**Kick-off: under-ride lifting robot, 2000 kg**

Our warehouse customers push heavy carts by hand or tie up a forklift for each one. They want a driverless mobile robot that drives beneath a cart, lifts it and carries it away. We plan 120 a year, at a works cost below 18,000 euros each.

**Load.** 2000 kg, with its centre within 40 mm of the lift's centre and up to 500 mm above the load face. Static proof at 125%.

**Carts.** Their undersides are 510 mm above the floor. The robot must pass below with at least 15 mm to spare and raise the underside at least 30 mm, within 12 s. Load adapters bolt on with eight M8 screws on a 140 mm circle. Code labels on the floor and under each cart must be readable.

**Size.** At most 950 mm long, 780 mm wide and 350 kg. It turns on the spot, loaded or empty; empty, within a 1.2 m circle.

**Driving.** At least 0.9 m/s loaded, up 2% ramps, and a stop within 1 m on a level, dry floor. Floors are hard, smooth concrete, indoors, 5 to 40 °C, but up to 8 mm out of flat under the robot.

**Duty.** An 8 h shift: a fifth of the time driving loaded, a fifth driving empty, the rest waiting. Site chargers are 48 V. The battery must come out without lifting the robot.

**Safety.** ISO 3691-4 applies, including detection of a person lying on the floor (test cylinder 200 mm in diameter). The load must stay up when power fails. Covers must take a 250 N push without a lasting dent.

Processes and suppliers are open.

# The design

**Two tonnes, and still enough grip**

I budget 290 kg for the robot. Adding up my pieces gives nearer 314 kg, so I size the running gear for 2314 kg, or 22.7 kN. With the cart lifted, the load's centre may be 1050 mm above the floor.

Turning on the spot suggests two driven wheels on one axle under the lift, with casters at the corners. Steered drive wheels would also do it, but they add two powered axes, which works against the cost aim.

The hard part is the floor. Six wheels on a rigid frame leave a drive wheel hanging in the first hollow. Springs don't solve it: I want about 2.8 kN on each drive wheel when loaded, and two such springs push with 5.6 kN, while the empty robot weighs 3.1 kN. It would lift itself.

So the payload itself must press the wheels down. A rocker on each side links the drive wheel to its front caster, and the frame rests on the rocker's pivot. Both rear casters sit on one balance beam, which swings on a pin along the centre line. The frame then stands on three points and cannot be twisted while rockers and beam are off their stops. Rear casters bolted straight to the frame would make four points, and a warped floor would unload one of them.

The pivots lie 175 mm ahead of the axle, the casters 290 mm ahead and behind with 26 mm of trail. The rear carries 22.7 × 175/491 = 8.1 kN. Braking at 1 m/s² takes off 4.0 kN, and a load 40 mm forward another 1.6 kN, so about 2.5 kN remains. With pivots at 100 mm, the same sum lifts the rear. A wheel gets 34 to 45% of its pivot's load, depending on which way the caster trails.

The rockers swing 3.2° each way, 10 mm at the wheel, until a polyurethane buffer meets the frame. The beam swings 2.05°, 16.5 mm between its casters. A light coil spring keeps each wheel down when the robot is empty.

The rocker is S355, 40 mm thick, on a 30 mm pin of 42CrMo4. The beam is 40 by 60 mm. Its worst case is about 14 kN on the rear casters, up to 196 mm behind the hub's middle. With bush centres 64 mm apart, the rear bush takes 14 × 196/64 + 7 = 50 kN, or 69 MPa on 30 by 24 mm; a composite bush bears about 140 at slow swings. The beam crosses ahead of the battery, so the pack still slides out at the rear.

The casters are bought twin-wheel units of 80 mm with hard polyamide treads, rated 1200 kg. I estimate 860 kg on the worst one. Soft treads would swivel badly under this weight.

**Drives**

On a 2% ramp, with 1.5% rolling resistance and 0.3 m/s² of acceleration, I need 2314 × (9.81 × 0.035 + 0.3) = 1490 N, or 74 N m at each 200 mm wheel. A 3.2 N m servo motor through a 30:1 right-angle reducer gives about 86 N m after losses, with 200 N m peak. At 3000 rpm the robot does 1.05 m/s.

The tyre's middle lies 85 mm outside the reducer's face, and 5 kN there would bend its output with 425 N m. So the axle runs in its own pair of tapered roller bearings, and the reducer gives torque only.

**Sixty-four millimetres of lift**

The load face rests at 486 mm and rises to 550. The lift carries the load and about 67 kg of its own, 20.3 kN. A scissor with 400 mm arms, standing 150 mm high between pins, needs 20.3/0.404 = 50 kN from its actuator and fills the middle, where the code cameras look up and down. Four separately driven screws leave the middle free, but need four motors, brakes and drives kept in step.

I take four 32 by 5 ball screws and one motor, joined by a roller chain. This is the choice that the cost aim settles. At 90% efficiency the screws need 20,300 × 0.005/(2π × 0.9) = 18 N m together. Through 40:1 that is about 0.5 N m of the motor's 1.27. The chain pulls 18/0.0305 = 590 N. Each nut sits in a 60 mm ram (its hardening, like the pins', isn't in the model yet) that slides in a bush, so side forces stay off the screws. Ball screws run back, so a spring-applied brake on the motor holds the load.

A 12 mm carriage with nine windows joins the rams, and an 8 mm platform covers it. The windows save 16 kg, and an aluminium deck saves 19 kg against steel. Without both I would stand at the mass limit. Lowered, the carriage leaves 25 mm above the lift housing for fingers. A 3 mm rubber mat keeps the load from sliding.

**How 120 a year are made**

Castings would need patterns for every frame piece. At this volume the frame is laser-cut S355, mostly 6 to 12 mm, welded, then bored where alignment counts: both pin seats of an axis in one line. Rockers and beam are flame-cut and machined; rams, axles and housings are turned. Covers are 2 mm sheet, laser-cut, folded and rolled to the 100 mm corners. Only tyres and bumpers are moulded; the bumper's mould pays because one shape serves all four corners. Motors, reducers, screws, bearings, casters, sensors and electronics are bought.

**Power, sensing and leads**

A 48 V, 40 Ah pack plugs itself into a drawer connector. Two laser scanners stand at opposite corners, in a slot between body and deck, and together see all round. Stop buttons, scanners and bumper strips feed a two-channel safety controller, which releases the brakes. A hand switch at the rear can lift the wheel brakes without it, so that a dead robot can be pushed.

Power cables are clipped along the base plate and pass under the beam's front bulkhead. The wheel motors' cables run free in a loop that takes up the rockers' swing. The upper camera's cable has a loop for the stroke.

**Putting it together**

After the columns and the lower camera, the screw units go into the welded frame. The beam slides in from the side through windows in the side walls and is pinned from the front; its arms and casters follow. Then come chain, guide plate and sleeves, which centre themselves on the rams before they are tightened. The drive modules rise from below and are pinned. Electronics, covers and deck follow, then carriage and platform on shims ground to level the four rams. For a battery change, four screws free the rear skirt and two the pack.

**Check against the brief**

- Payload 2000 kg and the 125% proof: the lift needs 25.2 kN of its 36 kN limit; stresses in frame and carriage have to be worked out, then the proof tested.
- Load 40 mm off and 500 mm up: the edge of the three-point stance passes 231 × 264/439 = 139 mm to the side of the middle, so it stands at rest. Tipping in curves and when braking in reverse has to be worked out, and the speed limited to suit.
- Cart fit: met on a flat floor, with 24 mm to spare below (15 asked), raised 40 mm (30), full stroke in 10.2 s (12). Where the robot stands 8 mm higher than the cart, 16 mm remain below; a face resting at 490 would leave only 12. A cart standing 8 mm higher than the robot rises 32, less what tyres and frame give under the load: 2 mm are left for that, to be tested. The adapter's eight M8 on 140 mm are there.
- Code labels: one camera looks down through the base, one up through the load face; reading to be tested.
- Size: met, 840 of 950 by 700 of 780 mm over the bumpers. The empty turning circle is 996 of 1200 mm.
- Mass: 290 kg budgeted, about 314 kg added up; inside 350, to be weighed.
- Speed: met, 1.05 m/s against 0.9. Ramp: met, 74 of 86 N m.
- Turning loaded: to be tested. I estimate 85 N m a wheel, practically the whole rating, with the peak in reserve.
- Stop within 1 m: to be tested. The brakes alone give 2400 N/2314 kg = 1.04 m/s², or 0.53 m. With the load off to one side I lower the ramp to 0.8 m/s² for grip, which makes 0.69 m, plus about 0.2 m of reaction.
- Floor 8 mm out of flat: met for any one wheel 8 mm high or low; for a full twist, only by the nominal sizes. With two diagonally opposite corners both 8 mm high, the beam needs about 13 mm between its casters. A drive wheel raised along with its front caster makes the need up to 8 + 8 = 16 mm, and the side walls' windows give 2 × 231 × tan 2.05° = 16.5 mm. Weld tolerances and tyre squash must be added up against the 0.5 mm left, and the windows made higher if they exceed it. With a stop at 12 mm, the twist would shift the wheel loads from there on.
- 8 h shift: to be tested. Rolling loaded takes about 450 W from the pack, empty 60 W, electronics about 100 W. The duty averages 200 W, and 1.92 kWh lasts 9.6 h. Below 83% of its capacity an aged pack falls short, so charging during the waits has to be planned.
- 48 V charging: the 48 V pack charges through the rear contacts; whether the site's chargers suit its cells and pilot contact is to be asked.
- Battery out without lifting: met, 290 mm wide, it slides out between posts 296 mm apart.
- ISO 3691-4, lying person: missed. The scanners' windows start 227 mm above the floor, over the 200 mm cylinder. The obstacle cameras are not safety devices, and 20 mm of bumper cannot cover a half-metre stop. It needs safety sensors that scan below 200 mm all round and reach beyond the stopping distance; their place among bumpers and skirts has to be worked out. The rest of the standard is still to be assessed.
- Load stays up without power: met by the brake, 1.3 N m against 16.2/40 = 0.4 N m, but only through the chain. If the chain breaks, the screws can run back. Self-locking trapezoidal screws must replace them; at about 30% efficiency they need 18 × 0.9/0.3 = 54 N m, so the lift's motor, reducer and chain must be sized again. Whether such screws also hold under the jolts of driving is to be tested.
- 250 N on the covers: to be tested.
- 5 to 40 °C: to be tested, above all the servo drives, which pass their heat to the frame through an 8 mm aluminium plate.
- Cost: not costed; the parts list has to be priced against 18,000 euros. One lift motor, unsteered wheels and laser-cut plate serve it.

Two more trade-offs are mine. The small, hard casters want smooth floors: starting against a 4 mm step with 4.6 kN on each front caster asks about 4.5 kN, more than the tyres grip, so a step must be taken rolling. And the long covers don't fit a tumbler, so their cut edges must be brushed in the flat.

The model that follows doesn't yet have the new screws or the low sensors. Both hold up its release, because people could be hurt.

design.py (build123d, millimetres) builds the pieces and their assembly, and ends with product, the parts list, where each made piece names the folder of its shop programs. Its other words: bodies: what moves as one, the first standing still; joins: how the copies of a body hold; joints: a tree, each at 0 in the pose drawn; stops: copies that meet at the end of a range; couples: gears, screws, belts and cables; rolls: how it runs on the floor; springs: their two ends; cables: drawn only; order: each copy with the way it comes from, and how far; show: about six seconds of the product at work; along: threaded on before the wire is fixed; carries: the load of its use; yearly: how many are made in a year; spec: the ratings, loads, sizes and flows of such a product; drives: what moves each axis; tools: tool points with their payload. Part 1 of 4:

FILE: design.py
"""Under-ride lifting mobile robot, 2000 kg: differential drive on rockers, rear casters on a balance beam, four chain-driven ball screws under the platform."""

import math
from functools import cache

from build123d import *


# ---------------------------------------------------------------- outside
LENGTH, WIDTH, CORNER = 800, 660, 100
SHELL_Z, SHELL_TOP, SEAM = 30, 225, 1
HUNG_Z, HANGER_SLOT = 29, 8  # the feet of shells and rear skirt slide onto shoulder screws, 1 clear of the base plate
DOOR_Y, DOOR_TOP = 162, 214  # the rear skirt's middle rises to cover the battery bay
SHEET, BEND_R, FLANGE = 2, 2, 20
EDGE_BREAK = 0.4  # on the cut edges of plates that a hand meets; left out of the solids
SKIRT_X, SKIRT_LOW, SKIRT_TOP, SKIRT_RISE = 196, 72, 107, (230, 262)
BUMPER_Z, BUMPER_H, BUMPER_T, BUMPER_CAP = 53, 38, 20, 16
STRIP_H, STRIP_T, STRIP_END = 20, 10, 12  # room for the contact strip
LINER_X, LINER_Y, LINER_R, LINER_CUT, LINER_FOOT = 320, 250, 20, 50, 18
RIM_Z, RIM_W, RIM_STEP = 289, 16, 297
DECK_Z, DECK_T, DECK_EDGE = 309, 12, 6
LAMP_Z, LAMP_LOW, LAMP_HIGH, LAMP_T = 268, 211, 203, 20
FASCIA_Z, FASCIA_LOW, FASCIA_HIGH, FASCIA_WALL, EYE_Z = 277, 200, 120, 4, 293
EYE_D, FASCIA_SLOT = 14, (62, 72, 4)  # the slot's middle, length and width
FASCIA_ROOM, RIM_SEAT, HEAD_ROOM, CUTTER_R = 101, 295, 8, 3.5  # recess, counterbores and milled corners
HOUSING_REAR, HOUSING_STEP, HOUSING_FRONT, HOUSING_Y, HOUSING_R = -175, -62, 275, 215, 35
HOUSING_LOW, HOUSING_TOP = 368, 382
SIDE_VENT, FRONT_VENTS = (53, 369, 76, 14), [(0, 342, 140, 24), (107, 344, 52, 16)]  # along, height, length, width
GRILLE_SLOT, GRILLE_PITCH, GRILLE_LAP = 4, 8, 10
GRILLE_SCREW = (172, 331)  # y, z
HATCH_OPENING, HATCH_SIZE, HATCH_PITCH = (132, 336), (140, 372), (100, 354)
PLATFORM_L, PLATFORM_W, PLATFORM_R, PLATFORM_T, CARRIAGE_Z = 700, 560, 60, 8, 407  # lowered, it leaves fingers 25 over the housing
RISER_L, RISER_W, RISER_H, RISER_SLOT, RISER_WINDOW, EARTH_SCREW = 240, 300, 48, (75, 9), (-140, -91, 7), (100, 7)
MAT_T = 3  # keeps the load from sliding
LOAD_BORE, LOAD_PCD = 90, 140  # opening and fixing holes of the load face
DECK_TOP = DECK_Z + DECK_T

# ---------------------------------------------------------------- frame
PLATE, HEAVY = 6, 12
BASE_Z, BED_Z, TOP_Z = 32, 170, 217
BED_REAR, BED_FRONT, WALL_REAR, NOSE_X, NOSE_TOP = -166, 255, -318, 312, 188
FRAME_GAP, SPINE_Y, OPENING, FLOOR_WINDOW = 4, 42, (-160, 253, 190), (90, 56)
SPINE_FRONT, SPINE_TAB, SPINE_SLIT = 246, 20, 16  # the spine is two long strips, with a tab on each for a cable clip
POST_Y, POST_L, POST_STEP, DOOR_SCREW_Z = 148, 48, -376, (82, 205)
STAY_X, STAY_W, STAY_LEG, STAY_PITCH = LENGTH / 2 - SHEET - 0.5, 60, 19, 36
BASE_TOP, BED_TOP, LEDGE = BASE_Z + PLATE, BED_Z + HEAVY, TOP_Z + PLATE

# ---------------------------------------------------------------- running gear
WHEEL_D, WHEEL_W, TRACK, RIM_D = 200, 50, 560, 184
AXLE_Z = WHEEL_D / 2
CASTER_X, CASTER_Y, CASTER_H, CASTER_D, CASTER_W, TRAIL = 290, 231, 106, 80, 86, 26  # narrow, hard treads on a long trail swivel under full load
PAD_L, PAD_W, CASTER_PITCH, PAD_PITCH = 100, 144, (76, 122), 56
# The frame stands on three points: the pin of the rear casters' balance beam, and the rockers' pivots, which lie so far forward that it stays level under the brakes
ROCKER_T, ROCKER_CHAMFER, PIVOT_X, PIVOT_D, PIVOT_BORE, END_PLAY = 40, 0.5, 175, 30, 34, 0.5
ROCKER_NOSE, ROCKER_TOP, ROCKER_CREST, BUFFER_X, BUFFER_D, BUFFER_H, BRIDGE_Z = 143.1, 144.8, 160, 90, 40, 20, 170.6
BUSH_L, BUSH_FLANGE, PIN_OUT, KEEPER_DEPTH, KEEPER_PITCH, KEEPER_Z, LUG_L, LUG_FOOT = 16, 2, 12, 5, 40, 124, 70, 30
SPRING_D, SPRING_WIRE, SPRING_COILS, SPRING_POCKET, SEAT_T, SPRING_FREE = 32, 4, 6, 6, 4, 75
ROCKER_IN, ROCKER_OUT = CASTER_Y - ROCKER_T / 2, CASTER_Y + ROCKER_T / 2
WALL_OUT, LUG_IN = ROCKER_IN - BUSH_FLANGE - END_PLAY, ROCKER_OUT + BUSH_FLANGE + END_PLAY
WALL_IN, LUG_OUT, PAD_TOP = WALL_OUT - HEAVY, LUG_IN + HEAVY, CASTER_H + HEAVY
PIN_L = LUG_OUT + PIN_OUT - WALL_IN
SPRING_Z = ROCKER_CREST - SPRING_POCKET
SPRING_L = TOP_Z - SEAT_T - SPRING_Z
ROCK = 3.2  # degrees each way, 10 at the wheel, until a buffer meets the bridge
# The balance beam crosses the frame ahead of the battery, and an arm reaches back from each end to a rear caster
BEAM_W, BEAM_H, BEAM_HUB, BEAM_GAP, BEAM_BUSH_L, BOSS_D, ARM, TAIL_Z = 40, 60, 54, 6, 26, 50, 36, 130
BAY_FRONT, BAY_T, BAY_SILL, CABLE_ARCH, HAND_HOLE = -73, 8, 48, (18, 46, 60), (110, 104, 64)  # the arch's sides and top; y, z and diameter
ARM_SCREW_X, DOWEL_X, DOWEL_PITCH, DOWEL_D, DOWEL_L, DOWEL_OUT, DOWEL_PLAY = (-142, -118), -94, 18, 6, 16, 5, 0.3
SWING = 2.05  # degrees each way, 16.5 between the rear casters, until the beam meets the head of a side wall's window
BEAM_Z, BEAM_LOW, BEAM_REAR, ARM_FRONT, ARM_END = PAD_TOP - BEAM_H / 2, PAD_TOP - BEAM_H, BED_REAR + BEAM_GAP, BAY_FRONT - BEAM_GAP, -CASTER_X - TRAIL
BEAM_FACES = (BED_REAR + BUSH_FLANGE + END_PLAY, BAY_FRONT - BUSH_FLANGE - END_PLAY)
BEAM_STOP = round(PAD_TOP + WALL_OUT * math.tan(math.radians(SWING)), 1)
BOSS_X = BED_REAR - 2 * PLATE
BEAM_PIN_L = BAY_FRONT + BAY_T + PIN_OUT - BOSS_X
# Stations along the axle, outward from the reducer's face; seats for 32006 bearings, a 40 x 62 seal and a KM 6 nut on an MB 6 tab washer
HUB_FLANGE_D, HUB_FLANGE_T, HUB_D, HUB_L, HUB_PCD = 114, 16, 72, 81, 98
HUB_BEARING, HUB_SEATS, SEAL = (30, 55, 17, 13), (30, 53), (40, 62, 7, 73)
AXLE_END, AXLE_THREAD, AXLE_FLANGE, AXLE_FLANGE_D, AXLE_KEY = -50, 4, 82, 84, (-25, 40)
WEB_T, DISH_D, WHEEL_PILOT, WHEEL_PCD = 10, 166, 40, 64
HUB_Y, WEB = ROCKER_IN - HUB_FLANGE_T, AXLE_FLANGE + 10
WHEEL_IN = TRACK / 2 - WHEEL_W / 2 - HUB_Y
# Servo motors: flange, spigot, bolt circle, screw, shaft, shaft length, key, body length
DRIVE_MOTOR, LIFT_MOTOR = (80, 70, 90, 6, 19, 35, 6, 155), (60, 50, 70, 5, 14, 30, 5, 135)
DRIVE_INPUT, LIFT_INPUT = (85, 110), (50, 85)  # motor face from the output axis, motor axis behind the output face
DRIVE_RATIO, LIFT_RATIO = 30, 40

# ---------------------------------------------------------------- lift
STROKE, OVERRUN, LEAD = 64, 2, 5  # the hard stops lie OVERRUN beyond each end of the stroke
SCREW_X, SCREW_Y, SCREW_D, SCREW_END, SCREW_TOP = 110, 140, 32, 147, 355
LIFT_BEARING, LIFT_SEATS, LIFT_SEAL, CAP_Z, CAP_L = (25, 47, 15, 11.5), (172, 176), (45, 55, 7), 145, 14.5  # 32005, packed with grease between seal and cap
BLOCK_D, BLOCK_Z, BLOCK_COLLAR_D, BLOCK_FLANGE_D, BLOCK_FLANGE_T, BLOCK_PCD, SPOT_FACE = 60, 155, 62, 84, 9, 72, 1
NUT_D, NUT_L, NUT_FLANGE_D, NUT_FLANGE_T, NUT_PCD, NUT_ANGLES = 50, 52, 80, 12, 65, (0, 45, 135, 180, 225, 315)  # DIN 69051 nut
NUT_TURN = 22.5  # keeps the nut's screw heads out of the switches' sight
RAM_D, RAM_L, RAM_FLANGE_T, RAM_BORE, RAM_PCD, RAM_PILOT, SHIM_T = 60, 163, 24, 36, 40, 20, 2
NIPPLE_Z, GREASE_BORE = 152, 14  # up the ram, in the gap between housing and carriage
GUIDE_Z, GUIDE_L, GUIDE_W, GUIDE_T = 334, 320, 380, 16
SLEEVE_D, SLEEVE_BORE, SLEEVE_L, SLEEVE_FLANGE_D, SLEEVE_FLANGE_T, SLEEVE_PCD, SLEEVE_FLOAT = 76, 65, 32, 100, 8, 88, 1
GUIDE_BUSH_L, WIPER_D, WIPER_T = 25, 70, 5
COLUMN_X, COLUMN_Y, COLUMN_D, COLUMN_SEAT, HEX = 45, 135, 30, 3, 19
PITCH, ROLLER, TEETH, TOOTH_W, SPROCKET_OD, SPROCKET_HUB, SPROCKET_L, SPROCKET_KEY, LINKS = 12.7, 8.51, 15, 7.2, 66.2, 45, 22, 18, 114  # chain 08B-1
FRONT_IDLER_X, REAR_IDLER_X, IDLER_W, LIFT_DRIVE_X = 135, -118, 12, 210
BRACKET_T, BRACKET_TOP, BRACKET_L, BRACKET_Y, BRACKET_FOOT, BRACKET_PITCH, REDUCER_PCD = 4, 236, 70, 48, 84, (36, 138), 60
SWITCH_Y, SWITCH_SLOT, SWITCH_PITCH, SWITCH_PAST = 83, 14, 24, 1
FIT, PRESS = 0.04, 0.03  # off a shaft or pilot that slides or is pushed in by hand; the grip of a bearing's seat
RAM_Z, GUIDE_TOP = CARRIAGE_Z - SHIM_T - RAM_L, GUIDE_Z + GUIDE_T
SLEEVE_Z, RAM_DEPTH = RAM_Z + RAM_FLANGE_T + STROKE + OVERRUN, SCREW_TOP - RAM_Z + OVERRUN
# The switches face the flanges of ram and nut, 1 away: the lower one from -1 to 35 of the stroke, the upper one from 29 to 65
SWITCH_Z = (RAM_Z + RAM_FLANGE_T - SWITCH_PAST, RAM_Z - NUT_FLANGE_T + STROKE + SWITCH_PAST)
SPROCKET_Z = LIFT_SEATS[1] + LIFT_BEARING[2]
CHAIN_Z, CHAIN_R = SPROCKET_Z + SPROCKET_L - TOOTH_W / 2, PITCH / 2 / math.sin(math.pi / TEETH)
COLUMN_L = GUIDE_Z - BED_TOP + 2 * COLUMN_SEAT
PLATFORM_Z = CARRIAGE_Z + HEAVY
RISER_Z = PLATFORM_Z + PLATFORM_T
MAT_Z = RISER_Z + RISER_H + PLATFORM_T
LOAD_Z = MAT_Z + MAT_T

# ---------------------------------------------------------------- electrics
BATTERY_L, BATTERY_W, BATTERY_H, BATTERY_EAR_Z, BATTERY_EAR_T = 200, 290, 174, 120, 4
BATTERY_X = POST_STEP - BATTERY_EAR_T + BATTERY_L / 2  # its ears lie on the posts' steps, and its front stays 8 off the bulkhead
SOCKET_Z, SOCKET_WINDOW, SOCKET_PITCH, SOCKET_T, SOCKET_NOSE, GUIDE_PIN = 143, (100, 40), (114, 36), 4, (60, 24), (8, 84)
SOCKET_PLUGS = {"main +": (-36, 0), "main -": (36, 0), "charge +": (-18, 9), "charge -": (18, 9), "pilot": (0, 9), "standby": (9, -9), "data": (-9, -9)}  # y, z
SCANNER_X, SCANNER_Y, SCANNER_Z, SCANNER_BODY, SCANNER_HEAD, SCANNER_EARS, SCANNER_PITCH = 330, 260, 175, 60, 64, 104, 44
CAMERA_W, CAMERA_H, CAMERA_PITCH = 60, 50, 46
PANEL_T, PANEL_Z, PANEL_W, PANEL_H, EAR_PITCH, MODULE_H = 8, 145, 300, 134, 118, 60
PANEL_X = BED_FRONT + PLATE + PANEL_T
DRIVER_Y, CONVERTER_Y, FUSE_Y, BUSBAR_Y = (87, -87, -129), 129, -45, 45
CONTACTOR_Z, CONTACTOR_PITCH, FUSE_PITCH = (178, 112), 54, 96
CHOPPER_AT, CHOPPER_PITCH, RESISTOR_PITCH = (171, 182), 46, 44  # y, z on the front bulkhead
TRAY_X, TRAY_L, TRAY_W, MOUNT_H, MOUNT_PITCH = -247, 124, 330, 15, (90, 314)
TRAY_TOP = LEDGE + MOUNT_H + SHEET
COMPUTER, SAFETY, GYRO = (-95, 94, 110, 50), (97, 94, 106, 56), (-75, 40, 40, 20)  # y, length, width, height
BOARD_Y, BOARD_L, BOARD_W, BOARD_T, BOARD_PITCH, STANDOFF = 2, 100, 80, 1.6, (90, 70), 8
LAMP_BOARD_L, LAMP_BOARD_W, LAMP_BOARD_Z, LAMP_BOARD_SCREWS, LAMP_PLUG_X = 360, 24, 287, (-172, 0, 172), 156
LAMP_POCKET, LAMP_SCREW_X = (372, 30, 15), 197
STOP_BUTTON, ISOLATOR, CONTACT, POWER_WAY = (190, 190), (192, 144), (80, 180), (172, 135)  # y, z on the end faces and the rear bulkhead
ISOLATOR_TAB, ISOLATOR_HOLE = (18, 22), 44
CLIP_T, CLIP_ARM, POWER_Y, ENCODER_ASIDE = 1.2, 8, 35, 18
MOTOR_Y, PANEL_WAY = HUB_Y - DRIVE_INPUT[1], 288
# Cables on the base plate: diameter, then x and y of each clip and the way in which its arm points
POWER_RUN = (8, [(x, s * POWER_Y, -s) for s in (1, -1) for x in (-55, 55)])
# A wheel motor's cables run free from plug to plug, in a loop that takes up the rocker's swing: diameter, and x of the loop's crown
MOTOR_LOOP, ENCODER_LOOP = (12, 384), (5, 357)
# Clips under the guide plate keep leads off the chain: one holds the upper camera's loop, one the leads of lower camera and inertial unit
LOOP_RUN, SIGNAL_RUN = [(d, [(-75, y, -1)]) for d, y in ((5, -55), (8, -80))]
BUTTON, ANTENNA, SPEAKER = (288, 250), (225, 275), (-120, 268)  # x, z on the liner
STRIP_LEADS = (35, 65)
BOARD_PLUGS = {"supply": (34, -22), "drives": (34, -7), "battery": (34, 8), "left lamp": (34, 23), "right lamp": (-34, -22), "computer": (-34, -7), "speaker": (-34, 8), "power button": (-34, 23)}

# ---------------------------------------------------------------- threads and patterns
THREAD = {3: 0.5, 4: 0.7, 5: 0.8, 6: 1, 8: 1.25, 10: 1.5, 12: 1.75}
CORE = {3: 2.5, 4: 3.3, 5: 4.2, 6: 5, 8: 6.8, 10: 8.5, 12: 10.2}
CLEAR = {3: 3.4, 4: 4.5, 5: 5.5, 6: 6.6, 8: 9, 10: 11, 12: 13.5}
SUNK = 2.24  # ISO 10642 head over thread diameter
CLINCH_HOLE, STANDOFF_HOLE = 5.4, 4.2
PIN_THREAD, BUFFER_THREAD, RAM_THREADS, COLUMN_THREAD, POST_THREAD = 12, 17, (10, 18), 18, 15  # depths of blind threads
DOOR_THREAD, EAR_THREAD, NIPPLE_THREAD, ARM_THREAD = 12, 14, 7.5, 23
X, Y, Z = Vector(1, 0, 0), Vector(0, 1, 0), Vector(0, 0, 1)
SIDES = (1, -1)
LOW = (Align.CENTER, Align.CENTER, Align.MIN)


def four(x, y):
    return [(x, y), (x, -y), (-x, y), (-x, -y)]


def grid(pitch_x, pitch_y):
    return four(pitch_x / 2, pitch_y / 2)


def ring(pcd, angles=(45, 135, 225, 315)):
    return [(pcd / 2 * math.cos(math.radians(a)), pcd / 2 * math.sin(math.radians(a))) for a in angles]


def around(centres, pattern):
    return [(x + u, y + v) for x, y in centres for u, v in pattern]


def both(spots):
    """The spots on the left side, then their mirror images on the right."""
    return [(x, s * y) for s in SIDES for x, y in spots]


def opposite(spots):
    """The spots, then the same turned half round."""
    return [(s * x, s * y) for s in SIDES for x, y in spots]


SCREWS, COLUMNS = four(SCREW_X, SCREW_Y), four(COLUMN_X, COLUMN_Y)
IDLERS = [(FRONT_IDLER_X, 2 * CHAIN_R), (FRONT_IDLER_X, -2 * CHAIN_R), (REAR_IDLER_X, 0)]
CASTERS, SCANNERS = four(CASTER_X, CASTER_Y), opposite([(SCANNER_X, SCANNER_Y)])
DECK_POSTS, SPRINGS = both([(284, 204), (-200, 220)]), both([(0, CASTER_Y)])
JIG_HOLES = [(-130, 140), (PIVOT_X, 140)]  # hold the side walls on the mill and in the welding jig
CLAMP_HOLES = both([(0, 160)])  # hold the guide plate on the mill
NUT_SCREWS = ring(NUT_PCD, [angle + NUT_TURN for angle in NUT_ANGLES])
KEEPER_SCREWS = [(s * KEEPER_PITCH / 2, KEEPER_Z) for s in SIDES]
BEAM_KEEPER_SCREWS = around([(0, BEAM_Z - AXLE_Z)], KEEPER_SCREWS)
ARMS, ARM_SCREWS, ARM_DOWELS = both([(0, CASTER_Y)]), [(x, 0) for x in ARM_SCREW_X], both([(DOWEL_X, DOWEL_PITCH / 2)])
EDGE_X, EDGE_Y = LENGTH / 2 - 13, WIDTH / 2 - 13  # line of the cover screws
SHELL_TOP_SCREWS = [(-EDGE_X, 40), (-EDGE_X, 180), (-240, EDGE_Y), (0, EDGE_Y), (240, EDGE_Y), (EDGE_X, 180), (EDGE_X, 40)]
SHELL_HANGERS, SKIRT_HANGERS = [(-150, EDGE_Y), (150, EDGE_Y)], both([(SKIRT_X + 8, EDGE_Y), (EDGE_X, 190)])
HANGERS = both(SHELL_HANGERS) + [(-x, y) for x, y in SKIRT_HANGERS]
SKIRT_SCREWS = both([(215, EDGE_Y), (EDGE_X, 190), (EDGE_X, 90)])
DOOR_SCREWS = [(s * (POST_Y + HEAVY / 2), z) for s in SIDES for z in DOOR_SCREW_Z]
CONTACT_SPOTS, GRILLE_SCREWS = [(k * CONTACT[0], CONTACT[1]) for k in (1, 0, -1)], [(s * GRILLE_SCREW[0], GRILLE_SCREW[1]) for s in SIDES]
LINER_SCREWS = [(x, 13 - LINER_Y) for x in (-240, -80, 80, 250)] + [(LINER_X - 13, y) for y in (-185, 170)]
STAY_SCREWS = both([(STAY_X - STAY_LEG + 5, STAY_PITCH / 2)])
HATCH_SCREWS = around([(TRAY_X, 0)], grid(*HATCH_PITCH))
CLIP_SCREWS, GUIDE_CLIP_SCREWS = [[(x, y + arm * (d / 2 + CLIP_ARM)) for d, spots in runs for x, y, arm in spots]
                                  for runs in ([POWER_RUN], [LOOP_RUN, SIGNAL_RUN])]
SOCKET_SCREWS, CHOPPER_SCREWS = around([(0, SOCKET_Z)], grid(*SOCKET_PITCH)), around([CHOPPER_AT], ring(CHOPPER_PITCH, (90, 270)))
RESISTOR_SCREWS = around([(PANEL_WAY, 0)], ring(RESISTOR_PITCH, (90, 270)))
SCANNER_SCREWS = around(SCANNERS, ring(SCANNER_EARS, (135, 315)))
MOUNTS = around([(TRAY_X, 0)], grid(*MOUNT_PITCH))
LIFT_BRACKET_SCREWS = around([(LIFT_DRIVE_X, 0)], grid(*BRACKET_PITCH))
SWITCH_SCREWS = [(-SCREW_X + s * SWITCH_PITCH / 2, SWITCH_Y - 15) for s in SIDES]
PLATFORM_SCREWS = four(335, SCREW_Y) + four(230, SCREW_Y) + four(SCREW_X, 265)
RIM_SCREWS = [(235, WIDTH / 2 - RIM_W / 2), *around([(LENGTH / 2 - CORNER, WIDTH / 2 - CORNER)], ring(2 * CORNER - RIM_W, [45])), (LENGTH / 2 - RIM_W / 2, 220)]
FASCIA_SCREWS, EYE_SCREWS = both([(LENGTH / 2 - 10, 110)]), both([(LENGTH / 2 - 10, 30)])
LAMP_DECK_SCREWS = [(x, WIDTH / 2 - LAMP_T - 15) for x in (-150, -30, 150)]
HOUSING_SCREWS = both([(x, HOUSING_Y - 12) for x in (-140, 35, 210)])
PANEL_SCREWS = grid(2 * BUSBAR_Y, 120)
PANEL_TAPS = (around([(y, 0) for y in (*DRIVER_Y, CONVERTER_Y)], ring(EAR_PITCH, (90, 270))) + around([(FUSE_Y, 0), (BUSBAR_Y, 0)], ring(FUSE_PITCH, (90, 270)))
              + around([(0, z - PANEL_Z) for z in CONTACTOR_Z], ring(CONTACTOR_PITCH, (90, 270))))
COMPUTER_SCREWS, SAFETY_SCREWS, GYRO_SCREWS = [around([(0, y)], grid(l - 14, w - 14)) for y, l, w, h in (COMPUTER, SAFETY, GYRO)]
TRAY_SCREWS = COMPUTER_SCREWS + SAFETY_SCREWS
BOARD_SCREWS = around([(0, BOARD_Y)], grid(*BOARD_PITCH))
WHEEL_SCREWS, LOAD_HOLES = ring(WHEEL_PCD, range(0, 360, 60)), ring(LOAD_PCD, range(0, 360, 45))
SCANNER_WAY, CORNER_WAY = (268, 222), (281, -177)  # cable ways through the top plate
PANEL_SLOT, TRIM = (18, 296, 8), 1.5
LINER_GROMMET, HOUSING_GROMMET, SCANNER_GROMMET, CORNER_GROMMET = (12, 8, SHEET), (20, 15, SHEET), (14, 10, PLATE), (26, 22, PLATE)  # hole, bore, panel


# ---------------------------------------------------------------- features that many pieces share
def outline(*corners):
    """A face through corners (x, y) or (x, y, radius)."""
    points = [c[:2] for c in corners]
    if sum(a[0] * b[1] - b[0] * a[1] for a, b in zip(points, points[1:] + points[:1])) < 0:
        points.reverse()
    with BuildSketch() as shape:
        Polygon(*points, align=None)
        for c in corners:
            if len(c) > 2:
                fillet(shape.vertices().sort_by_distance((c[0], c[1], 0))[0], c[2])
    return shape.sketch


def folded(path, t=SHEET, radii=None):
    """Section of a sheet that lies to the left of path, with an inner radius at each corner."""
    points = [Vector(p) for p in path]
    ways = [(b - a).normalized() for a, b in zip(points, points[1:])]
    lefts = [Vector(-w.Y, w.X) for w in ways]
    near, far = [path[0]], [tuple(points[0] + lefts[0] * t)[:2]]
    for k, r in enumerate(radii or [t] * (len(path) - 2)):
        turns_left = ways[k].cross(ways[k + 1]).Z > 0
        mitre = points[k + 1] + (lefts[k] + lefts[k + 1]) * (t / (1 + lefts[k].dot(lefts[k + 1])))
        near.append((*path[k + 1], r + t * turns_left))
        far.append((mitre.X, mitre.Y, r + t * (not turns_left)))
    return outline(*near, path[-1], tuple(points[-1] + lefts[-1] * t)[:2], *far[::-1])


def prism(section, plane, amount, mode=Mode.ADD):
    extrude(plane * section, amount=amount, dir=plane.z_dir, mode=mode)


def turned(*profile):
    """Revolves a profile of (diameter, z) about Z."""
    revolve(Plane.XZ * outline(*[(p[0] / 2, *p[1:]) for p in profile]), axis=Axis.Z)


def rod(d, z0, z1, spots=((0, 0),), mode=Mode.ADD):
    with Locations(*[(x, y, min(z0, z1)) for x, y in spots]):
        Cylinder(d / 2, abs(z1 - z0), align=LOW, mode=mode)


def block(x0, x1, y0, y1, z0, z1, mode=Mode.ADD):
    with Locations(((x0 + x1) / 2, (y0 + y1) / 2, (z0 + z1) / 2)):
        Box(abs(x1 - x0), abs(y1 - y0), abs(z1 - z0), mode=mode)


def holes(d, spots=((0, 0),), plane=Plane.XY, depth=None):
    with Locations(*[plane.location * Pos(x, y) for x, y in spots]):
        Hole(d / 2, depth)


def tapped(m, spots, plane, depth):
    """Blind tapped holes, drilled three pitches deeper than the thread."""
    holes(m, spots, plane, depth)
    holes(CORE[m], spots, plane, depth + 3 * THREAD[m])


def countersunk(m, spots, plane):
    with Locations(*[plane.location * Pos(x, y) for x, y in spots]):
        CounterSinkHole(CLEAR[m] / 2, SUNK * m / 2, counter_sink_angle=90)


def window(x0, x1, y0, y1, r, mode=Mode.SUBTRACT):
    with Locations(((x0 + x1) / 2, (y0 + y1) / 2)):
        RectangleRounded(abs(x1 - x0), abs(y1 - y0), r, mode=mode)


def plan(inset):
    """The body's outline, moved in by inset."""
    return outline(*[(x * (LENGTH / 2 - inset), y * (WIDTH / 2 - inset), CORNER - inset) for x, y in ((1, 1), (-1, 1), (-1, -1), (1, -1))])


def level(z):
    return Plane.XY.offset(z)


def underside(z):
    return Plane((0, 0, z), X, -Z)


def flipped(spots):
    """The spots as an underside plane sees them."""
    return [(x, -y) for x, y in spots]


def foot(origin, inward, length, width=FLANGE):
    """A flange folded in at the lower edge of a wall; origin is the middle of the outer corner."""
    plane = Plane(origin, inward, inward.cross(Z))
    with BuildSketch() as section:
        with Locations((BEND_R + SHEET, BEND_R + SHEET)):
            Circle(BEND_R + SHEET)
            Circle(BEND_R, mode=Mode.SUBTRACT)
        Rectangle(BEND_R + SHEET, BEND_R + SHEET, align=Align.MIN, mode=Mode.INTERSECT)
        with Locations((BEND_R + SHEET, 0)):
            Rectangle(width - BEND_R - SHEET, SHEET, align=Align.MIN)
    prism(section.sketch, plane.offset(-length / 2), length)


def open_slots(spots, way):
    """Slots in a hung foot that run out from the spots along way."""
    with BuildSketch() as slots:
        for x, y in spots:
            SlotCenterPoint((x + way.X * FLANGE / 2, y + way.Y * FLANGE / 2), (x, y), HANGER_SLOT)
    prism(slots.sketch, level(HUNG_Z), SHEET, Mode.SUBTRACT)


def keyway(width, length, z, floor, mode=Mode.SUBTRACT, height=10):
    """A DIN 6885 slot with round ends, along Z on the +X side."""
    with BuildSketch() as slot:
        SlotOverall(length, width)
    prism(slot.sketch, Plane((floor, 0, z), Z, X), height, mode)


# ---------------------------------------------------------------- welded frame
def make_base_plate():
    with BuildPart() as p:
        with BuildSketch():
            add(plan(FRAME_GAP))
            for x, y in CASTERS:
                window(x - 84, x + 84, y - 82, y + 82, 72)
            for side in SIDES:  # each drive module comes up through its cut-out, and its wheel comes off sideways
                add(outline(*[(x, side * y, 8) for x, y in ((-68, SPINE_Y), (SPINE_FRONT, SPINE_Y), (SPINE_FRONT, LUG_IN), (104, LUG_IN), (104, WIDTH), (-104, WIDTH), (-104, 245), (-68, 245))]), mode=Mode.SUBTRACT)
            RectangleRounded(*FLOOR_WINDOW, 20, mode=Mode.SUBTRACT)  # the lower camera looks through here
            window(FLOOR_WINDOW[0] / 2 + SPINE_TAB, SPINE_FRONT, -FLOOR_WINDOW[1] / 2, FLOOR_WINDOW[1] / 2, 20)
            Rectangle(FLOOR_WINDOW[0], SPINE_SLIT, align=(Align.MIN, Align.CENTER), mode=Mode.SUBTRACT)
            with Locations(*both([(sum(ARM_SCREW_X) / 2, CASTER_Y)])):  # the screws of the beam's arms go in through here
                SlotCenterToCenter(ARM_SCREW_X[1] - ARM_SCREW_X[0], 32, mode=Mode.SUBTRACT)
        extrude(amount=PLATE)
        holes(14, around(SCREWS[2:], ring(BLOCK_PCD)))  # for the driver
        holes(5, SKIRT_SCREWS + HANGERS)
        holes(4, CLIP_SCREWS + RESISTOR_SCREWS)
        countersunk(4, STAY_SCREWS, underside(0))
    return p.part


def make_top_plate():
    with BuildPart() as p:
        with BuildSketch():
            add(plan(FRAME_GAP))
            window(OPENING[0], OPENING[1], -OPENING[2], OPENING[2], 20)
            with Locations((PANEL_WAY, 0)):
                RectangleRounded(*PANEL_SLOT, mode=Mode.SUBTRACT)
            with Locations(*opposite([(SCANNER_X + 30, SCANNER_Y + 30)])):  # the scanners slide in from the corners
                SlotCenterToCenter(60 * math.sqrt(2), SCANNER_HEAD + 3, rotation=45, mode=Mode.SUBTRACT)
        extrude(amount=PLATE)
        holes(SCANNER_GROMMET[0], opposite([SCANNER_WAY]))
        holes(CORNER_GROMMET[0], opposite([CORNER_WAY]))
        holes(4, both(SHELL_TOP_SCREWS) + opposite(LINER_SCREWS) + MOUNTS)
        holes(CLEAR[8], DECK_POSTS)
        holes(CLEAR[4], SCANNER_SCREWS)
        countersunk(6, SPRINGS, level(PLATE))
        countersunk(4, STAY_SCREWS, level(PLATE))
    return p.part


def make_side_wall():
    notch = HUB_FLANGE_D / 2 + 6
    with BuildPart() as p:
        with BuildSketch():
            add(outline((WALL_REAR, TOP_Z), (BED_FRONT + PLATE, TOP_Z), (BED_FRONT + PLATE, NOSE_TOP, 6), (NOSE_X, NOSE_TOP), (NOSE_X, 155), (232, 135, 15), (205, 62, 20),
                        (notch, 62, 20), (notch, 173, 55), (-notch, 173, 55), (-notch, BASE_TOP), (-205, BASE_TOP), (-205, TAIL_Z, 15), (WALL_REAR, TAIL_Z)))
            window(BED_REAR, BAY_FRONT, BAY_SILL, BEAM_STOP, BEAM_GAP)  # the balance beam slides in through here
        extrude(amount=HEAVY)
        holes(PIVOT_D, [(PIVOT_X, AXLE_Z)])
        holes(CLEAR[8], JIG_HOLES)
    return p.part


def make_bed():
    with BuildPart() as p:
        block(BED_REAR, BED_FRONT, -WALL_IN, WALL_IN, 0, HEAVY)
        holes(BLOCK_D, SCREWS)
        holes(BLOCK_FLANGE_D + 2, SCREWS, level(HEAVY), SPOT_FACE)  # cut with the bores, so that the four screws stand square and level
        holes(CLEAR[6], around(SCREWS, ring(BLOCK_PCD)))
        holes(COLUMN_D, COLUMNS, level(HEAVY), COLUMN_SEAT)
        holes(CLEAR[10], COLUMNS)
        holes(10, IDLERS)
        holes(12, [(x, y) for x, y in CLIP_SCREWS if x < BED_FRONT])  # for the driver
        holes(8, LIFT_BRACKET_SCREWS)
        holes(20)
        holes(CLEAR[4], grid(CAMERA_PITCH, CAMERA_PITCH) + GYRO_SCREWS)
    return p.part


def make_front_bulkhead():
    half = [(WALL_IN, TOP_Z), (WALL_IN, 150), (152, 150, 12), (152, BASE_TOP), (116, BASE_TOP), (116, 74, 10)]
    with BuildPart() as p:
        with BuildSketch():
            add(outline(*half, *[(-c[0], *c[1:]) for c in half[::-1]]))
        extrude(amount=PLATE)
        holes(6, around([(0, PANEL_Z)], PANEL_SCREWS))
        holes(4, CHOPPER_SCREWS)
    return p.part


def make_rear_bulkhead():
    with BuildPart() as p:
        with BuildSketch():
            add(outline((-WALL_IN, BASE_TOP), (WALL_IN, BASE_TOP), (WALL_IN, TOP_Z), (-WALL_IN, TOP_Z)))
            with Locations((0, SOCKET_Z)):
                RectangleRounded(*SOCKET_WINDOW, 4, mode=Mode.SUBTRACT)
        extrude(amount=PLATE)
        holes(CORNER_GROMMET[0], [(s * POWER_WAY[0], POWER_WAY[1]) for s in SIDES])
        holes(60, [(s * 110, 90) for s in SIDES])
        holes(4, SOCKET_SCREWS)
        holes(PIVOT_D, [(0, BEAM_Z)])
    return p.part


def make_beam_boss():
    """Doubles the rear bulkhead where the beam's pin bears on it."""
    with BuildPart() as p:
        rod(BOSS_D, 0, PLATE)
        holes(PIVOT_D)
    return p.part


def make_beam_bulkhead():
    """Carries the front end of the beam's pin and its keeper; the power cables and brake leads pass under its arches."""
    near, far, top = CABLE_ARCH
    half = [(WALL_IN, BED_Z), (WALL_IN, BASE_TOP), (far, BASE_TOP), (far, top, 10), (near, top, 10), (near, BASE_TOP)]
    with BuildPart() as p:
        with BuildSketch():
            add(outline(*half, *[(-c[0], *c[1:]) for c in half[::-1]]))
        extrude(amount=BAY_T)
        holes(HAND_HOLE[2], [(s * HAND_HOLE[0], HAND_HOLE[1]) for s in SIDES])
        holes(PIVOT_D, [(0, BEAM_Z)])
        holes(6, BEAM_KEEPER_SCREWS)
    return p.part


POST_BACK = SHEET - LENGTH / 2


def post_edge(x):
    return Plane((x, 0, HEAVY / 2), Y, -X)


def make_door_post():
    """One at each side of the battery bay: takes the rear skirt's screws and the battery's ear, and is cut back for the leads."""
    front = POST_BACK + POST_L
    with BuildPart() as p:
        with BuildSketch():
            add(outline((POST_STEP, BASE_TOP), (front, BASE_TOP), (front, TOP_Z), (POST_BACK + 4, TOP_Z), (POST_BACK, DOOR_TOP - 1), (POST_BACK, 196), (POST_STEP, 196, 4),
                        (POST_STEP, 98, 4), (POST_BACK, 98), (POST_BACK, 66), (POST_STEP, 66, 4)))
        extrude(amount=HEAVY)
        tapped(5, [(z, 0) for z in DOOR_SCREW_Z], post_edge(POST_BACK), DOOR_THREAD)
        tapped(6, [(BATTERY_EAR_Z, 0)], post_edge(POST_STEP), EAR_THREAD)
    return p.part


def make_isolator_tab():
    """Welded to a door post; the right one carries the isolator, the left one the brake release."""
    beyond, half = ISOLATOR_TAB
    with BuildPart() as p:
        block(POST_Y + HEAVY - ISOLATOR[0], beyond, -half, half, 0, PLATE)
        holes(22.3)
    return p.part


def make_end_stay():
    """Backs the front ends of the shells and the skirt."""
    tip = STAY_X - STAY_LEG
    with BuildPart() as p:
        prism(folded([(tip, BASE_TOP), (STAY_X, BASE_TOP), (STAY_X, TOP_Z), (tip, TOP_Z)], BRACKET_T), Plane.XZ.offset(-STAY_W / 2), STAY_W)
        holes(4, STAY_SCREWS, level(TOP_Z))
    return p.part


def make_bridge():
    heel = PIVOT_X - LUG_L / 2 - 5
    with BuildPart() as p:
        with BuildSketch():
            add(outline((68, WALL_OUT), (NOSE_X, WALL_OUT), (NOSE_X, 230), (276, LUG_OUT), (heel, LUG_OUT), (heel - 15, ROCKER_OUT), (68, ROCKER_OUT)))  # cut back for the scanner and the tyre
        extrude(amount=HEAVY)
    return p.part


def make_lug():
    half = [(LUG_FOOT / 2, BASE_TOP), (LUG_FOOT / 2, 62, 10), (LUG_L / 2, 90, 10), (LUG_L / 2, BRIDGE_Z)]  # the caster swings past its foot
    with BuildPart() as p:
        with BuildSketch():
            add(outline(*half, *[(-c[0], *c[1:]) for c in half[::-1]]))
        extrude(amount=HEAVY)
        holes(PIVOT_D, [(0, AXLE_Z)])
        holes(6, KEEPER_SCREWS)
    return p.part


def make_rear_pad():
    with BuildPart() as p:
        with BuildSketch():
            RectangleRounded(PAD_L, PAD_W, 10)
        extrude(amount=HEAVY)
        holes(8, grid(*CASTER_PITCH))
    return p.part


# ---------------------------------------------------------------- drive module
ROCKER_OUTLINE = [(-62, 60, 15), (-42, 40, 15), (46, 40, 15), (70, 64, 15), (206, 64, 25), (231, PAD_TOP, 12), (335, PAD_TOP, 5), (335, ROCKER_NOSE, 5),
                  (PIVOT_X + 10, ROCKER_NOSE, 15), (PIVOT_X, ROCKER_TOP, 15), (58, ROCKER_TOP, 15), (42, ROCKER_CREST, 15), (-42, ROCKER_CREST, 15), (-62, 140, 15)]
BUFFER_SEATS, PAD_SCREW_X = [(CASTER_X, ROCKER_NOSE), (BUFFER_X, ROCKER_TOP)], [CASTER_X + s * PAD_PITCH / 2 for s in SIDES]


def rocker_edge(height):
    return Plane((0, height, ROCKER_T / 2), X, Y)


def make_rocker():
    with BuildPart() as p:
        with BuildSketch():
            add(outline(*ROCKER_OUTLINE))
        extrude(amount=ROCKER_T)
        holes(HUB_D, [(0, AXLE_Z)])
        holes(PIVOT_BORE, [(PIVOT_X, AXLE_Z)])
        chamfer(p.edges().filter_by(lambda e: e.is_closed), ROCKER_CHAMFER)
        holes(CLEAR[8], around([(0, AXLE_Z)], ring(HUB_PCD)))
        holes(SPRING_D + 1, plane=rocker_edge(ROCKER_CREST), depth=SPRING_POCKET)
        for x, z in BUFFER_SEATS:
            tapped(8, [(x, 0)], rocker_edge(z), BUFFER_THREAD)
        holes(CLEAR[8], [(x, 0) for x in PAD_SCREW_X], rocker_edge(ROCKER_NOSE))
    return p.part


def make_caster_pad():
    with BuildPart() as p:
        add(make_rear_pad())
        holes(8, ring(PAD_PITCH, (0, 180)))
    return p.part


KEEPER_SLOT_W = PLATE + 0.5


def kept_pin(length):
    d, slot = PIVOT_D - FIT, length - PIN_OUT
    with BuildPart() as p:
        turned((0, 0), (d - 2, 0), (d, 2), (d, length - 1), (d - 2, length), (0, length))
        block(-d, d, PIVOT_D / 2 - KEEPER_DEPTH, d, slot, slot + KEEPER_SLOT_W, Mode.SUBTRACT)
        tapped(8, [(0, 0)], level(length), PIN_THREAD)  # for the puller
    return p.part


def make_pivot_pin():
    return kept_pin(PIN_L)


def make_keeper():
    with BuildPart() as p:
        with BuildSketch():
            window(-32, 32, AXLE_Z + PIVOT_D / 2 - KEEPER_DEPTH, KEEPER_Z + 12, 3, Mode.ADD)
        extrude(amount=PLATE)
        holes(CLEAR[6], KEEPER_SCREWS)
    return p.part


def make_hub_housing():
    d, seat, shoulder = HUB_D - FIT, HUB_BEARING[1] - PRESS, HUB_BEARING[1] - 6
    mouth, cup = HUB_BEARING[1] + FIT, HUB_SEATS[0] - HUB_BEARING[3]  # the cup slides to its seat, and the reducer's pilot slides in
    with BuildPart() as p:
        turned((seat + 2, 0), (HUB_FLANGE_D - 2, 0), (HUB_FLANGE_D, 1), (HUB_FLANGE_D, HUB_FLANGE_T), (d, HUB_FLANGE_T), (d, HUB_L - 1), (d - 2, HUB_L),
               (SEAL[1] + 1, HUB_L), (SEAL[1], HUB_L - 1), (SEAL[1], SEAL[3]), (seat + 1, SEAL[3]), (seat, SEAL[3] - 0.5), (seat, HUB_SEATS[1]), (shoulder, HUB_SEATS[1]),
               (shoulder, HUB_SEATS[0]), (seat, HUB_SEATS[0]), (seat, cup), (mouth, cup - 1), (mouth, 1))
        holes(CLEAR[8], ring(HUB_PCD))
    return p.part


AXLE_NUT, AXLE_SHOULDER, PILOT_L = HUB_SEATS[0] - HUB_BEARING[2], HUB_SEATS[1] + HUB_BEARING[2], 6
AXLE_PITCH, AXLE_RELIEF, AXLE_KEY_FLOOR = 1.5, (27.6, AXLE_NUT + 3), 8.5
TAB_SLOT, TAB_SLOT_FLOOR = (6, 14, AXLE_NUT - 4.5), 12.2  # width, length and middle; takes the MB 6 washer's tab


def make_axle():
    d, stub, pilot = HUB_BEARING[0], 25 - FIT / 2, WHEEL_PILOT - FIT
    with BuildPart() as p:
        turned((0, AXLE_END), (stub - 2, AXLE_END), (stub, AXLE_END + 1), (stub, AXLE_THREAD), (d - 2, AXLE_THREAD), (d, AXLE_THREAD + 1), (d, AXLE_NUT), (AXLE_RELIEF[0], AXLE_NUT),
               (AXLE_RELIEF[0], AXLE_RELIEF[1]), (d + PRESS, AXLE_RELIEF[1]), (d + PRESS, AXLE_SHOULDER), (SEAL[0] - 2, AXLE_SHOULDER), (SEAL[0], AXLE_SHOULDER + 2), (SEAL[0], AXLE_FLANGE),
               (AXLE_FLANGE_D, AXLE_FLANGE), (AXLE_FLANGE_D, WEB), (pilot, WEB), (pilot, WEB + PILOT_L - 1), (pilot - 2, WEB + PILOT_L), (0, WEB + PILOT_L))
        keyway(8, AXLE_KEY[1], AXLE_KEY[0], AXLE_KEY_FLOOR)
        keyway(*TAB_SLOT, TAB_SLOT_FLOOR)
        holes(8, WHEEL_SCREWS)
    return p.part


SPACER_BORE, SPACER_D, SPACER_L = 30.2, 36, HUB_SEATS[1] - HUB_SEATS[0]


def make_hub_spacer():
    """Ground to suit its pair of bearings: it sets their preload, and the nut is pulled up hard against it."""
    with BuildPart() as p:
        rod(SPACER_D, 0, SPACER_L)
        holes(SPACER_BORE)
    return p.part


WEB_Z = WEB - WHEEL_IN


def make_wheel_rim():
    with BuildPart() as p:
        turned((DISH_D + 2, 0), (RIM_D, 0), (RIM_D, WHEEL_W), (DISH_D + 2, WHEEL_W), (DISH_D, WHEEL_W - 1), (DISH_D, WEB_Z + WEB_T, 2), (WHEEL_PILOT, WEB_Z + WEB_T),
               (WHEEL_PILOT, WEB_Z + 1), (WHEEL_PILOT + 2, WEB_Z), (DISH_D, WEB_Z, 2), (DISH_D, 1))
        holes(CLEAR[8], WHEEL_SCREWS)
    return p.part


def make_tyre():
    """Polyurethane of 95 Shore A, bonded to the blasted and primed rim."""
    with BuildPart() as p:
        turned((RIM_D, 0), (WHEEL_D, 0, 4), (WHEEL_D, WHEEL_W, 4), (RIM_D, WHEEL_W))
    return p.part


def make_rocker_spring():
    with BuildPart() as p:
        rod(SPRING_D, 0, SPRING_L)
        holes(SPRING_D - 2 * SPRING_WIRE)
    return p.part


SEAT_L, SEAT_PILOT = 14, SPRING_D - 2 * SPRING_WIRE - 2


def make_spring_seat():
    with BuildPart() as p:
        turned((0, 0), (SPRING_D, 0), (SPRING_D, SEAT_T), (SEAT_PILOT, SEAT_T), (SEAT_PILOT, SEAT_L - 2), (SEAT_PILOT - 4, SEAT_L), (0, SEAT_L))
        holes(6)
    return p.part


# ---------------------------------------------------------------- balance beam
DOWEL_SEAT, DOWEL_ROOM = DOWEL_L - DOWEL_OUT + 1, DOWEL_OUT + 2


def beam_outline(stock=0):
    """From above: a hub in the middle, with stock on its two faces, and a foot for an arm at each end."""
    rear, front = BEAM_FACES
    hub, inner, outer, waist = BEAM_HUB / 2, CASTER_Y - ARM / 2, CASTER_Y + ARM / 2, BEAM_REAR + BEAM_W
    half = [(rear - stock, hub), (BEAM_REAR, hub, 3), (BEAM_REAR, outer), (ARM_FRONT, outer), (ARM_FRONT, inner), (waist, inner, 15), (waist, hub, 20), (front + stock, hub)]
    return outline(*half, *[(c[0], -c[1], *c[2:]) for c in half[::-1]])

def make_balance_beam():
    """Shares the load between the rear casters, so that an uneven floor takes none off a drive wheel."""
    with BuildPart() as p:
        with BuildSketch():
            add(beam_outline())
        extrude(amount=BEAM_H)
        holes(PIVOT_BORE, [(0, BEAM_H / 2)], Plane.YZ)
        chamfer(p.edges().filter_by(lambda e: e.is_closed), ROCKER_CHAMFER)
        holes(CLEAR[12], around(ARMS, ARM_SCREWS))
        holes(DOWEL_D, around(ARMS, ARM_DOWELS), level(BEAM_H), DOWEL_SEAT)
    return p.part


def make_beam_arm():
    """Bright square bar; the rear pad is welded under its end, and it is screwed onto the beam once that lies in the frame."""
    with BuildPart() as p:
        block(ARM_END, ARM_FRONT, -ARM / 2, ARM / 2, 0, ARM)
        tapped(12, ARM_SCREWS, underside(0), ARM_THREAD)
        holes(DOWEL_D + DOWEL_PLAY, ARM_DOWELS, underside(0), DOWEL_ROOM)
    return p.part


def make_beam_pin():
    return kept_pin(BEAM_PIN_L)


# ---------------------------------------------------------------- lift
BLOCK_SEAT, SEAL_SEAT, BLOCK_SHOULDER = BED_TOP - SPOT_FACE - BLOCK_Z, SPROCKET_Z - BLOCK_Z, LIFT_BEARING[1] - 5
BLOCK_FLANGE_TOP, BLOCK_L = BLOCK_SEAT + BLOCK_FLANGE_T, SEAL_SEAT + LIFT_SEAL[2]


def make_bearing_block():
    d, seat, low, high = BLOCK_D - FIT, LIFT_BEARING[1] - PRESS, LIFT_SEATS[0] - BLOCK_Z, LIFT_SEATS[1] - BLOCK_Z
    with BuildPart() as p:
        turned((seat + 1, 0), (d - 2, 0), (d, 1), (d, BLOCK_SEAT), (BLOCK_FLANGE_D, BLOCK_SEAT), (BLOCK_FLANGE_D, BLOCK_FLANGE_TOP - 0.5), (BLOCK_FLANGE_D - 1, BLOCK_FLANGE_TOP),
               (BLOCK_COLLAR_D, BLOCK_FLANGE_TOP), (BLOCK_COLLAR_D, BLOCK_L), (LIFT_SEAL[1] + 1, BLOCK_L), (LIFT_SEAL[1], BLOCK_L - 1), (LIFT_SEAL[1], SEAL_SEAT),
               (seat + 2, SEAL_SEAT), (seat, SEAL_SEAT - 1), (seat, high), (BLOCK_SHOULDER, high), (BLOCK_SHOULDER, low), (seat, low), (seat, 0.5))
        holes(6, ring(BLOCK_PCD))
    return p.part


RAM_SEAT, RAM_PILOT_L, GREASE_DEPTH = NUT_L - NUT_FLANGE_T + 2, SHIM_T + 5, NIPPLE_Z + 3
NIPPLE_FACE = Plane((RAM_D / 2, 0, NIPPLE_Z), Y, X)


def make_ram():
    """Centres the ball nut in its foot and slides in the guide bush; the bottom of its bore meets the screw's end as the lower stop. Grease comes down the bore."""
    d, pilot = RAM_D - 1.5 * FIT, RAM_PILOT - 2 * FIT
    with BuildPart() as p:
        turned((NUT_D + 2, 0), (NUT_FLANGE_D - 1, 0), (NUT_FLANGE_D, 0.5), (NUT_FLANGE_D, RAM_FLANGE_T), (d, RAM_FLANGE_T), (d, RAM_L - 2), (d - 2, RAM_L), (pilot, RAM_L),
               (pilot, RAM_L + RAM_PILOT_L - 1), (pilot - 2, RAM_L + RAM_PILOT_L), (0, RAM_L + RAM_PILOT_L), (0, GREASE_DEPTH), (GREASE_BORE, GREASE_DEPTH), (GREASE_BORE, RAM_DEPTH),
               (RAM_BORE, RAM_DEPTH), (RAM_BORE, RAM_SEAT), (NUT_D, RAM_SEAT), (NUT_D, 1))
        tapped(8, flipped(NUT_SCREWS), underside(0), RAM_THREADS[0])
        tapped(8, ring(RAM_PCD), level(RAM_L), RAM_THREADS[1])
        holes(6, plane=NIPPLE_FACE, depth=NIPPLE_THREAD)
        holes(CORE[6], plane=NIPPLE_FACE, depth=RAM_D / 2)
    return p.part


def make_ram_shim():
    """Ground to suit, within 0.3, so that the four rams carry the carriage at one height."""
    with BuildPart() as p:
        rod(RAM_D - 2, 0, SHIM_T)
        holes(RAM_PILOT + 0.5)
        holes(CLEAR[8], ring(RAM_PCD))
    return p.part


SLEEVE_SEAT, WIPER_SEAT = GUIDE_TOP - SLEEVE_Z, SLEEVE_L - WIPER_T


def make_guide_sleeve():
    """Floats in the guide plate and centres itself on its ram; its screws are tightened last, from above."""
    d = SLEEVE_D - SLEEVE_FLOAT
    with BuildPart() as p:
        turned((SLEEVE_BORE, 0), (d - 2, 0), (d, 1), (d, SLEEVE_SEAT), (SLEEVE_FLANGE_D, SLEEVE_SEAT), (SLEEVE_FLANGE_D, SLEEVE_SEAT + SLEEVE_FLANGE_T),
               (SLEEVE_D, SLEEVE_SEAT + SLEEVE_FLANGE_T), (SLEEVE_D, SLEEVE_L - 0.5), (SLEEVE_D - 1, SLEEVE_L), (WIPER_D + 1, SLEEVE_L), (WIPER_D, SLEEVE_L - 0.5),
               (WIPER_D, WIPER_SEAT), (SLEEVE_BORE + 1, WIPER_SEAT), (SLEEVE_BORE, WIPER_SEAT - 1))
        holes(CLEAR[6], ring(SLEEVE_PCD))
    return p.part


def make_guide_plate():
    with BuildPart() as p:
        with BuildSketch():
            RectangleRounded(GUIDE_L, GUIDE_W, SLEEVE_FLANGE_D / 2)
            window(-110, 110, -45, 45, 20)
        extrude(amount=GUIDE_T)
        holes(SLEEVE_D, SCREWS)
        holes(6, around(SCREWS, ring(SLEEVE_PCD)))
        holes(COLUMN_D, COLUMNS, underside(0), COLUMN_SEAT)
        holes(CLEAR[10], COLUMNS)
        holes(CLEAR[8], CLAMP_HOLES)
        holes(5, SWITCH_SCREWS)
        holes(4, GUIDE_CLIP_SCREWS)
    return p.part


def make_column():
    d = COLUMN_D - 2 * FIT
    with BuildPart() as p:
        turned((0, 0), (d - 2, 0), (d, 1), (d, COLUMN_L - 1), (d - 2, COLUMN_L), (0, COLUMN_L))
        tapped(10, [(0, 0)], underside(0), COLUMN_THREAD)
        tapped(10, [(0, 0)], level(COLUMN_L), COLUMN_THREAD)
    return p.part


IDLER_POST_D, IDLER_POST_BORE, IDLER_POST_L = 20, 10.5, CHAIN_Z - IDLER_W / 2 - BED_TOP
DECK_POST_L, STUD, STUD_L, STUD_RELIEF = DECK_Z - LEDGE, 8, 17, (6.2, 2)


def make_idler_post():
    """A spacer: the idler's screw goes through it into the bed."""
    with BuildPart() as p:
        rod(IDLER_POST_D, 0, IDLER_POST_L)
        holes(IDLER_POST_BORE)
    return p.part


def make_deck_post():
    neck, relief = STUD_RELIEF
    with BuildPart() as p:
        with BuildSketch():
            RegularPolygon(HEX / 2, 6, major_radius=False)
        extrude(amount=DECK_POST_L)
        turned((0, -STUD_L), (STUD - 2, -STUD_L), (STUD, 1 - STUD_L), (STUD, -relief), (neck, -relief), (neck, 0), (0, 0))
        tapped(8, [(0, 0)], level(DECK_POST_L), POST_THREAD)
    return p.part


def make_motor_bracket():
    """Slides on its slots to tension the chain; a spanner reaches the hexagon bolts under the motor."""
    h = BRACKET_TOP - BED_TOP - BRACKET_T
    leg = BRACKET_Y - BRACKET_T
    with BuildPart() as p:
        prism(folded([(-BRACKET_FOOT, 0), (-leg, 0), (-leg, h), (leg, h), (leg, 0), (BRACKET_FOOT, 0)], BRACKET_T), Plane.YZ.offset(-BRACKET_L / 2), BRACKET_L)
        holes(40.2)
        holes(CLEAR[5], ring(REDUCER_PCD))
        with BuildSketch():
            with Locations(*grid(*BRACKET_PITCH)):
                SlotOverall(21, CLEAR[8])
        extrude(amount=BRACKET_T, mode=Mode.SUBTRACT)
    return p.part


def make_switch_bracket():
    """Each switch is set in its slot to drop out 1 beyond its end of the stroke."""
    with BuildPart() as p:
        prism(folded([(0, SWITCH_Z[0] - SWITCH_SLOT - GUIDE_Z), (0, 0), (-24, 0)]), Plane.YZ.offset(-20), 40)
        with BuildSketch(Plane.XZ):
            with Locations(*[(0, z - GUIDE_Z) for z in SWITCH_Z]):
                SlotOverall(SWITCH_SLOT, 8.3, rotation=90)
        extrude(amount=SHEET, mode=Mode.SUBTRACT)
        holes(CLEAR[5], [(x + SCREW_X, y - SWITCH_Y) for x, y in SWITCH_SCREWS], depth=SHEET)
    return p.part
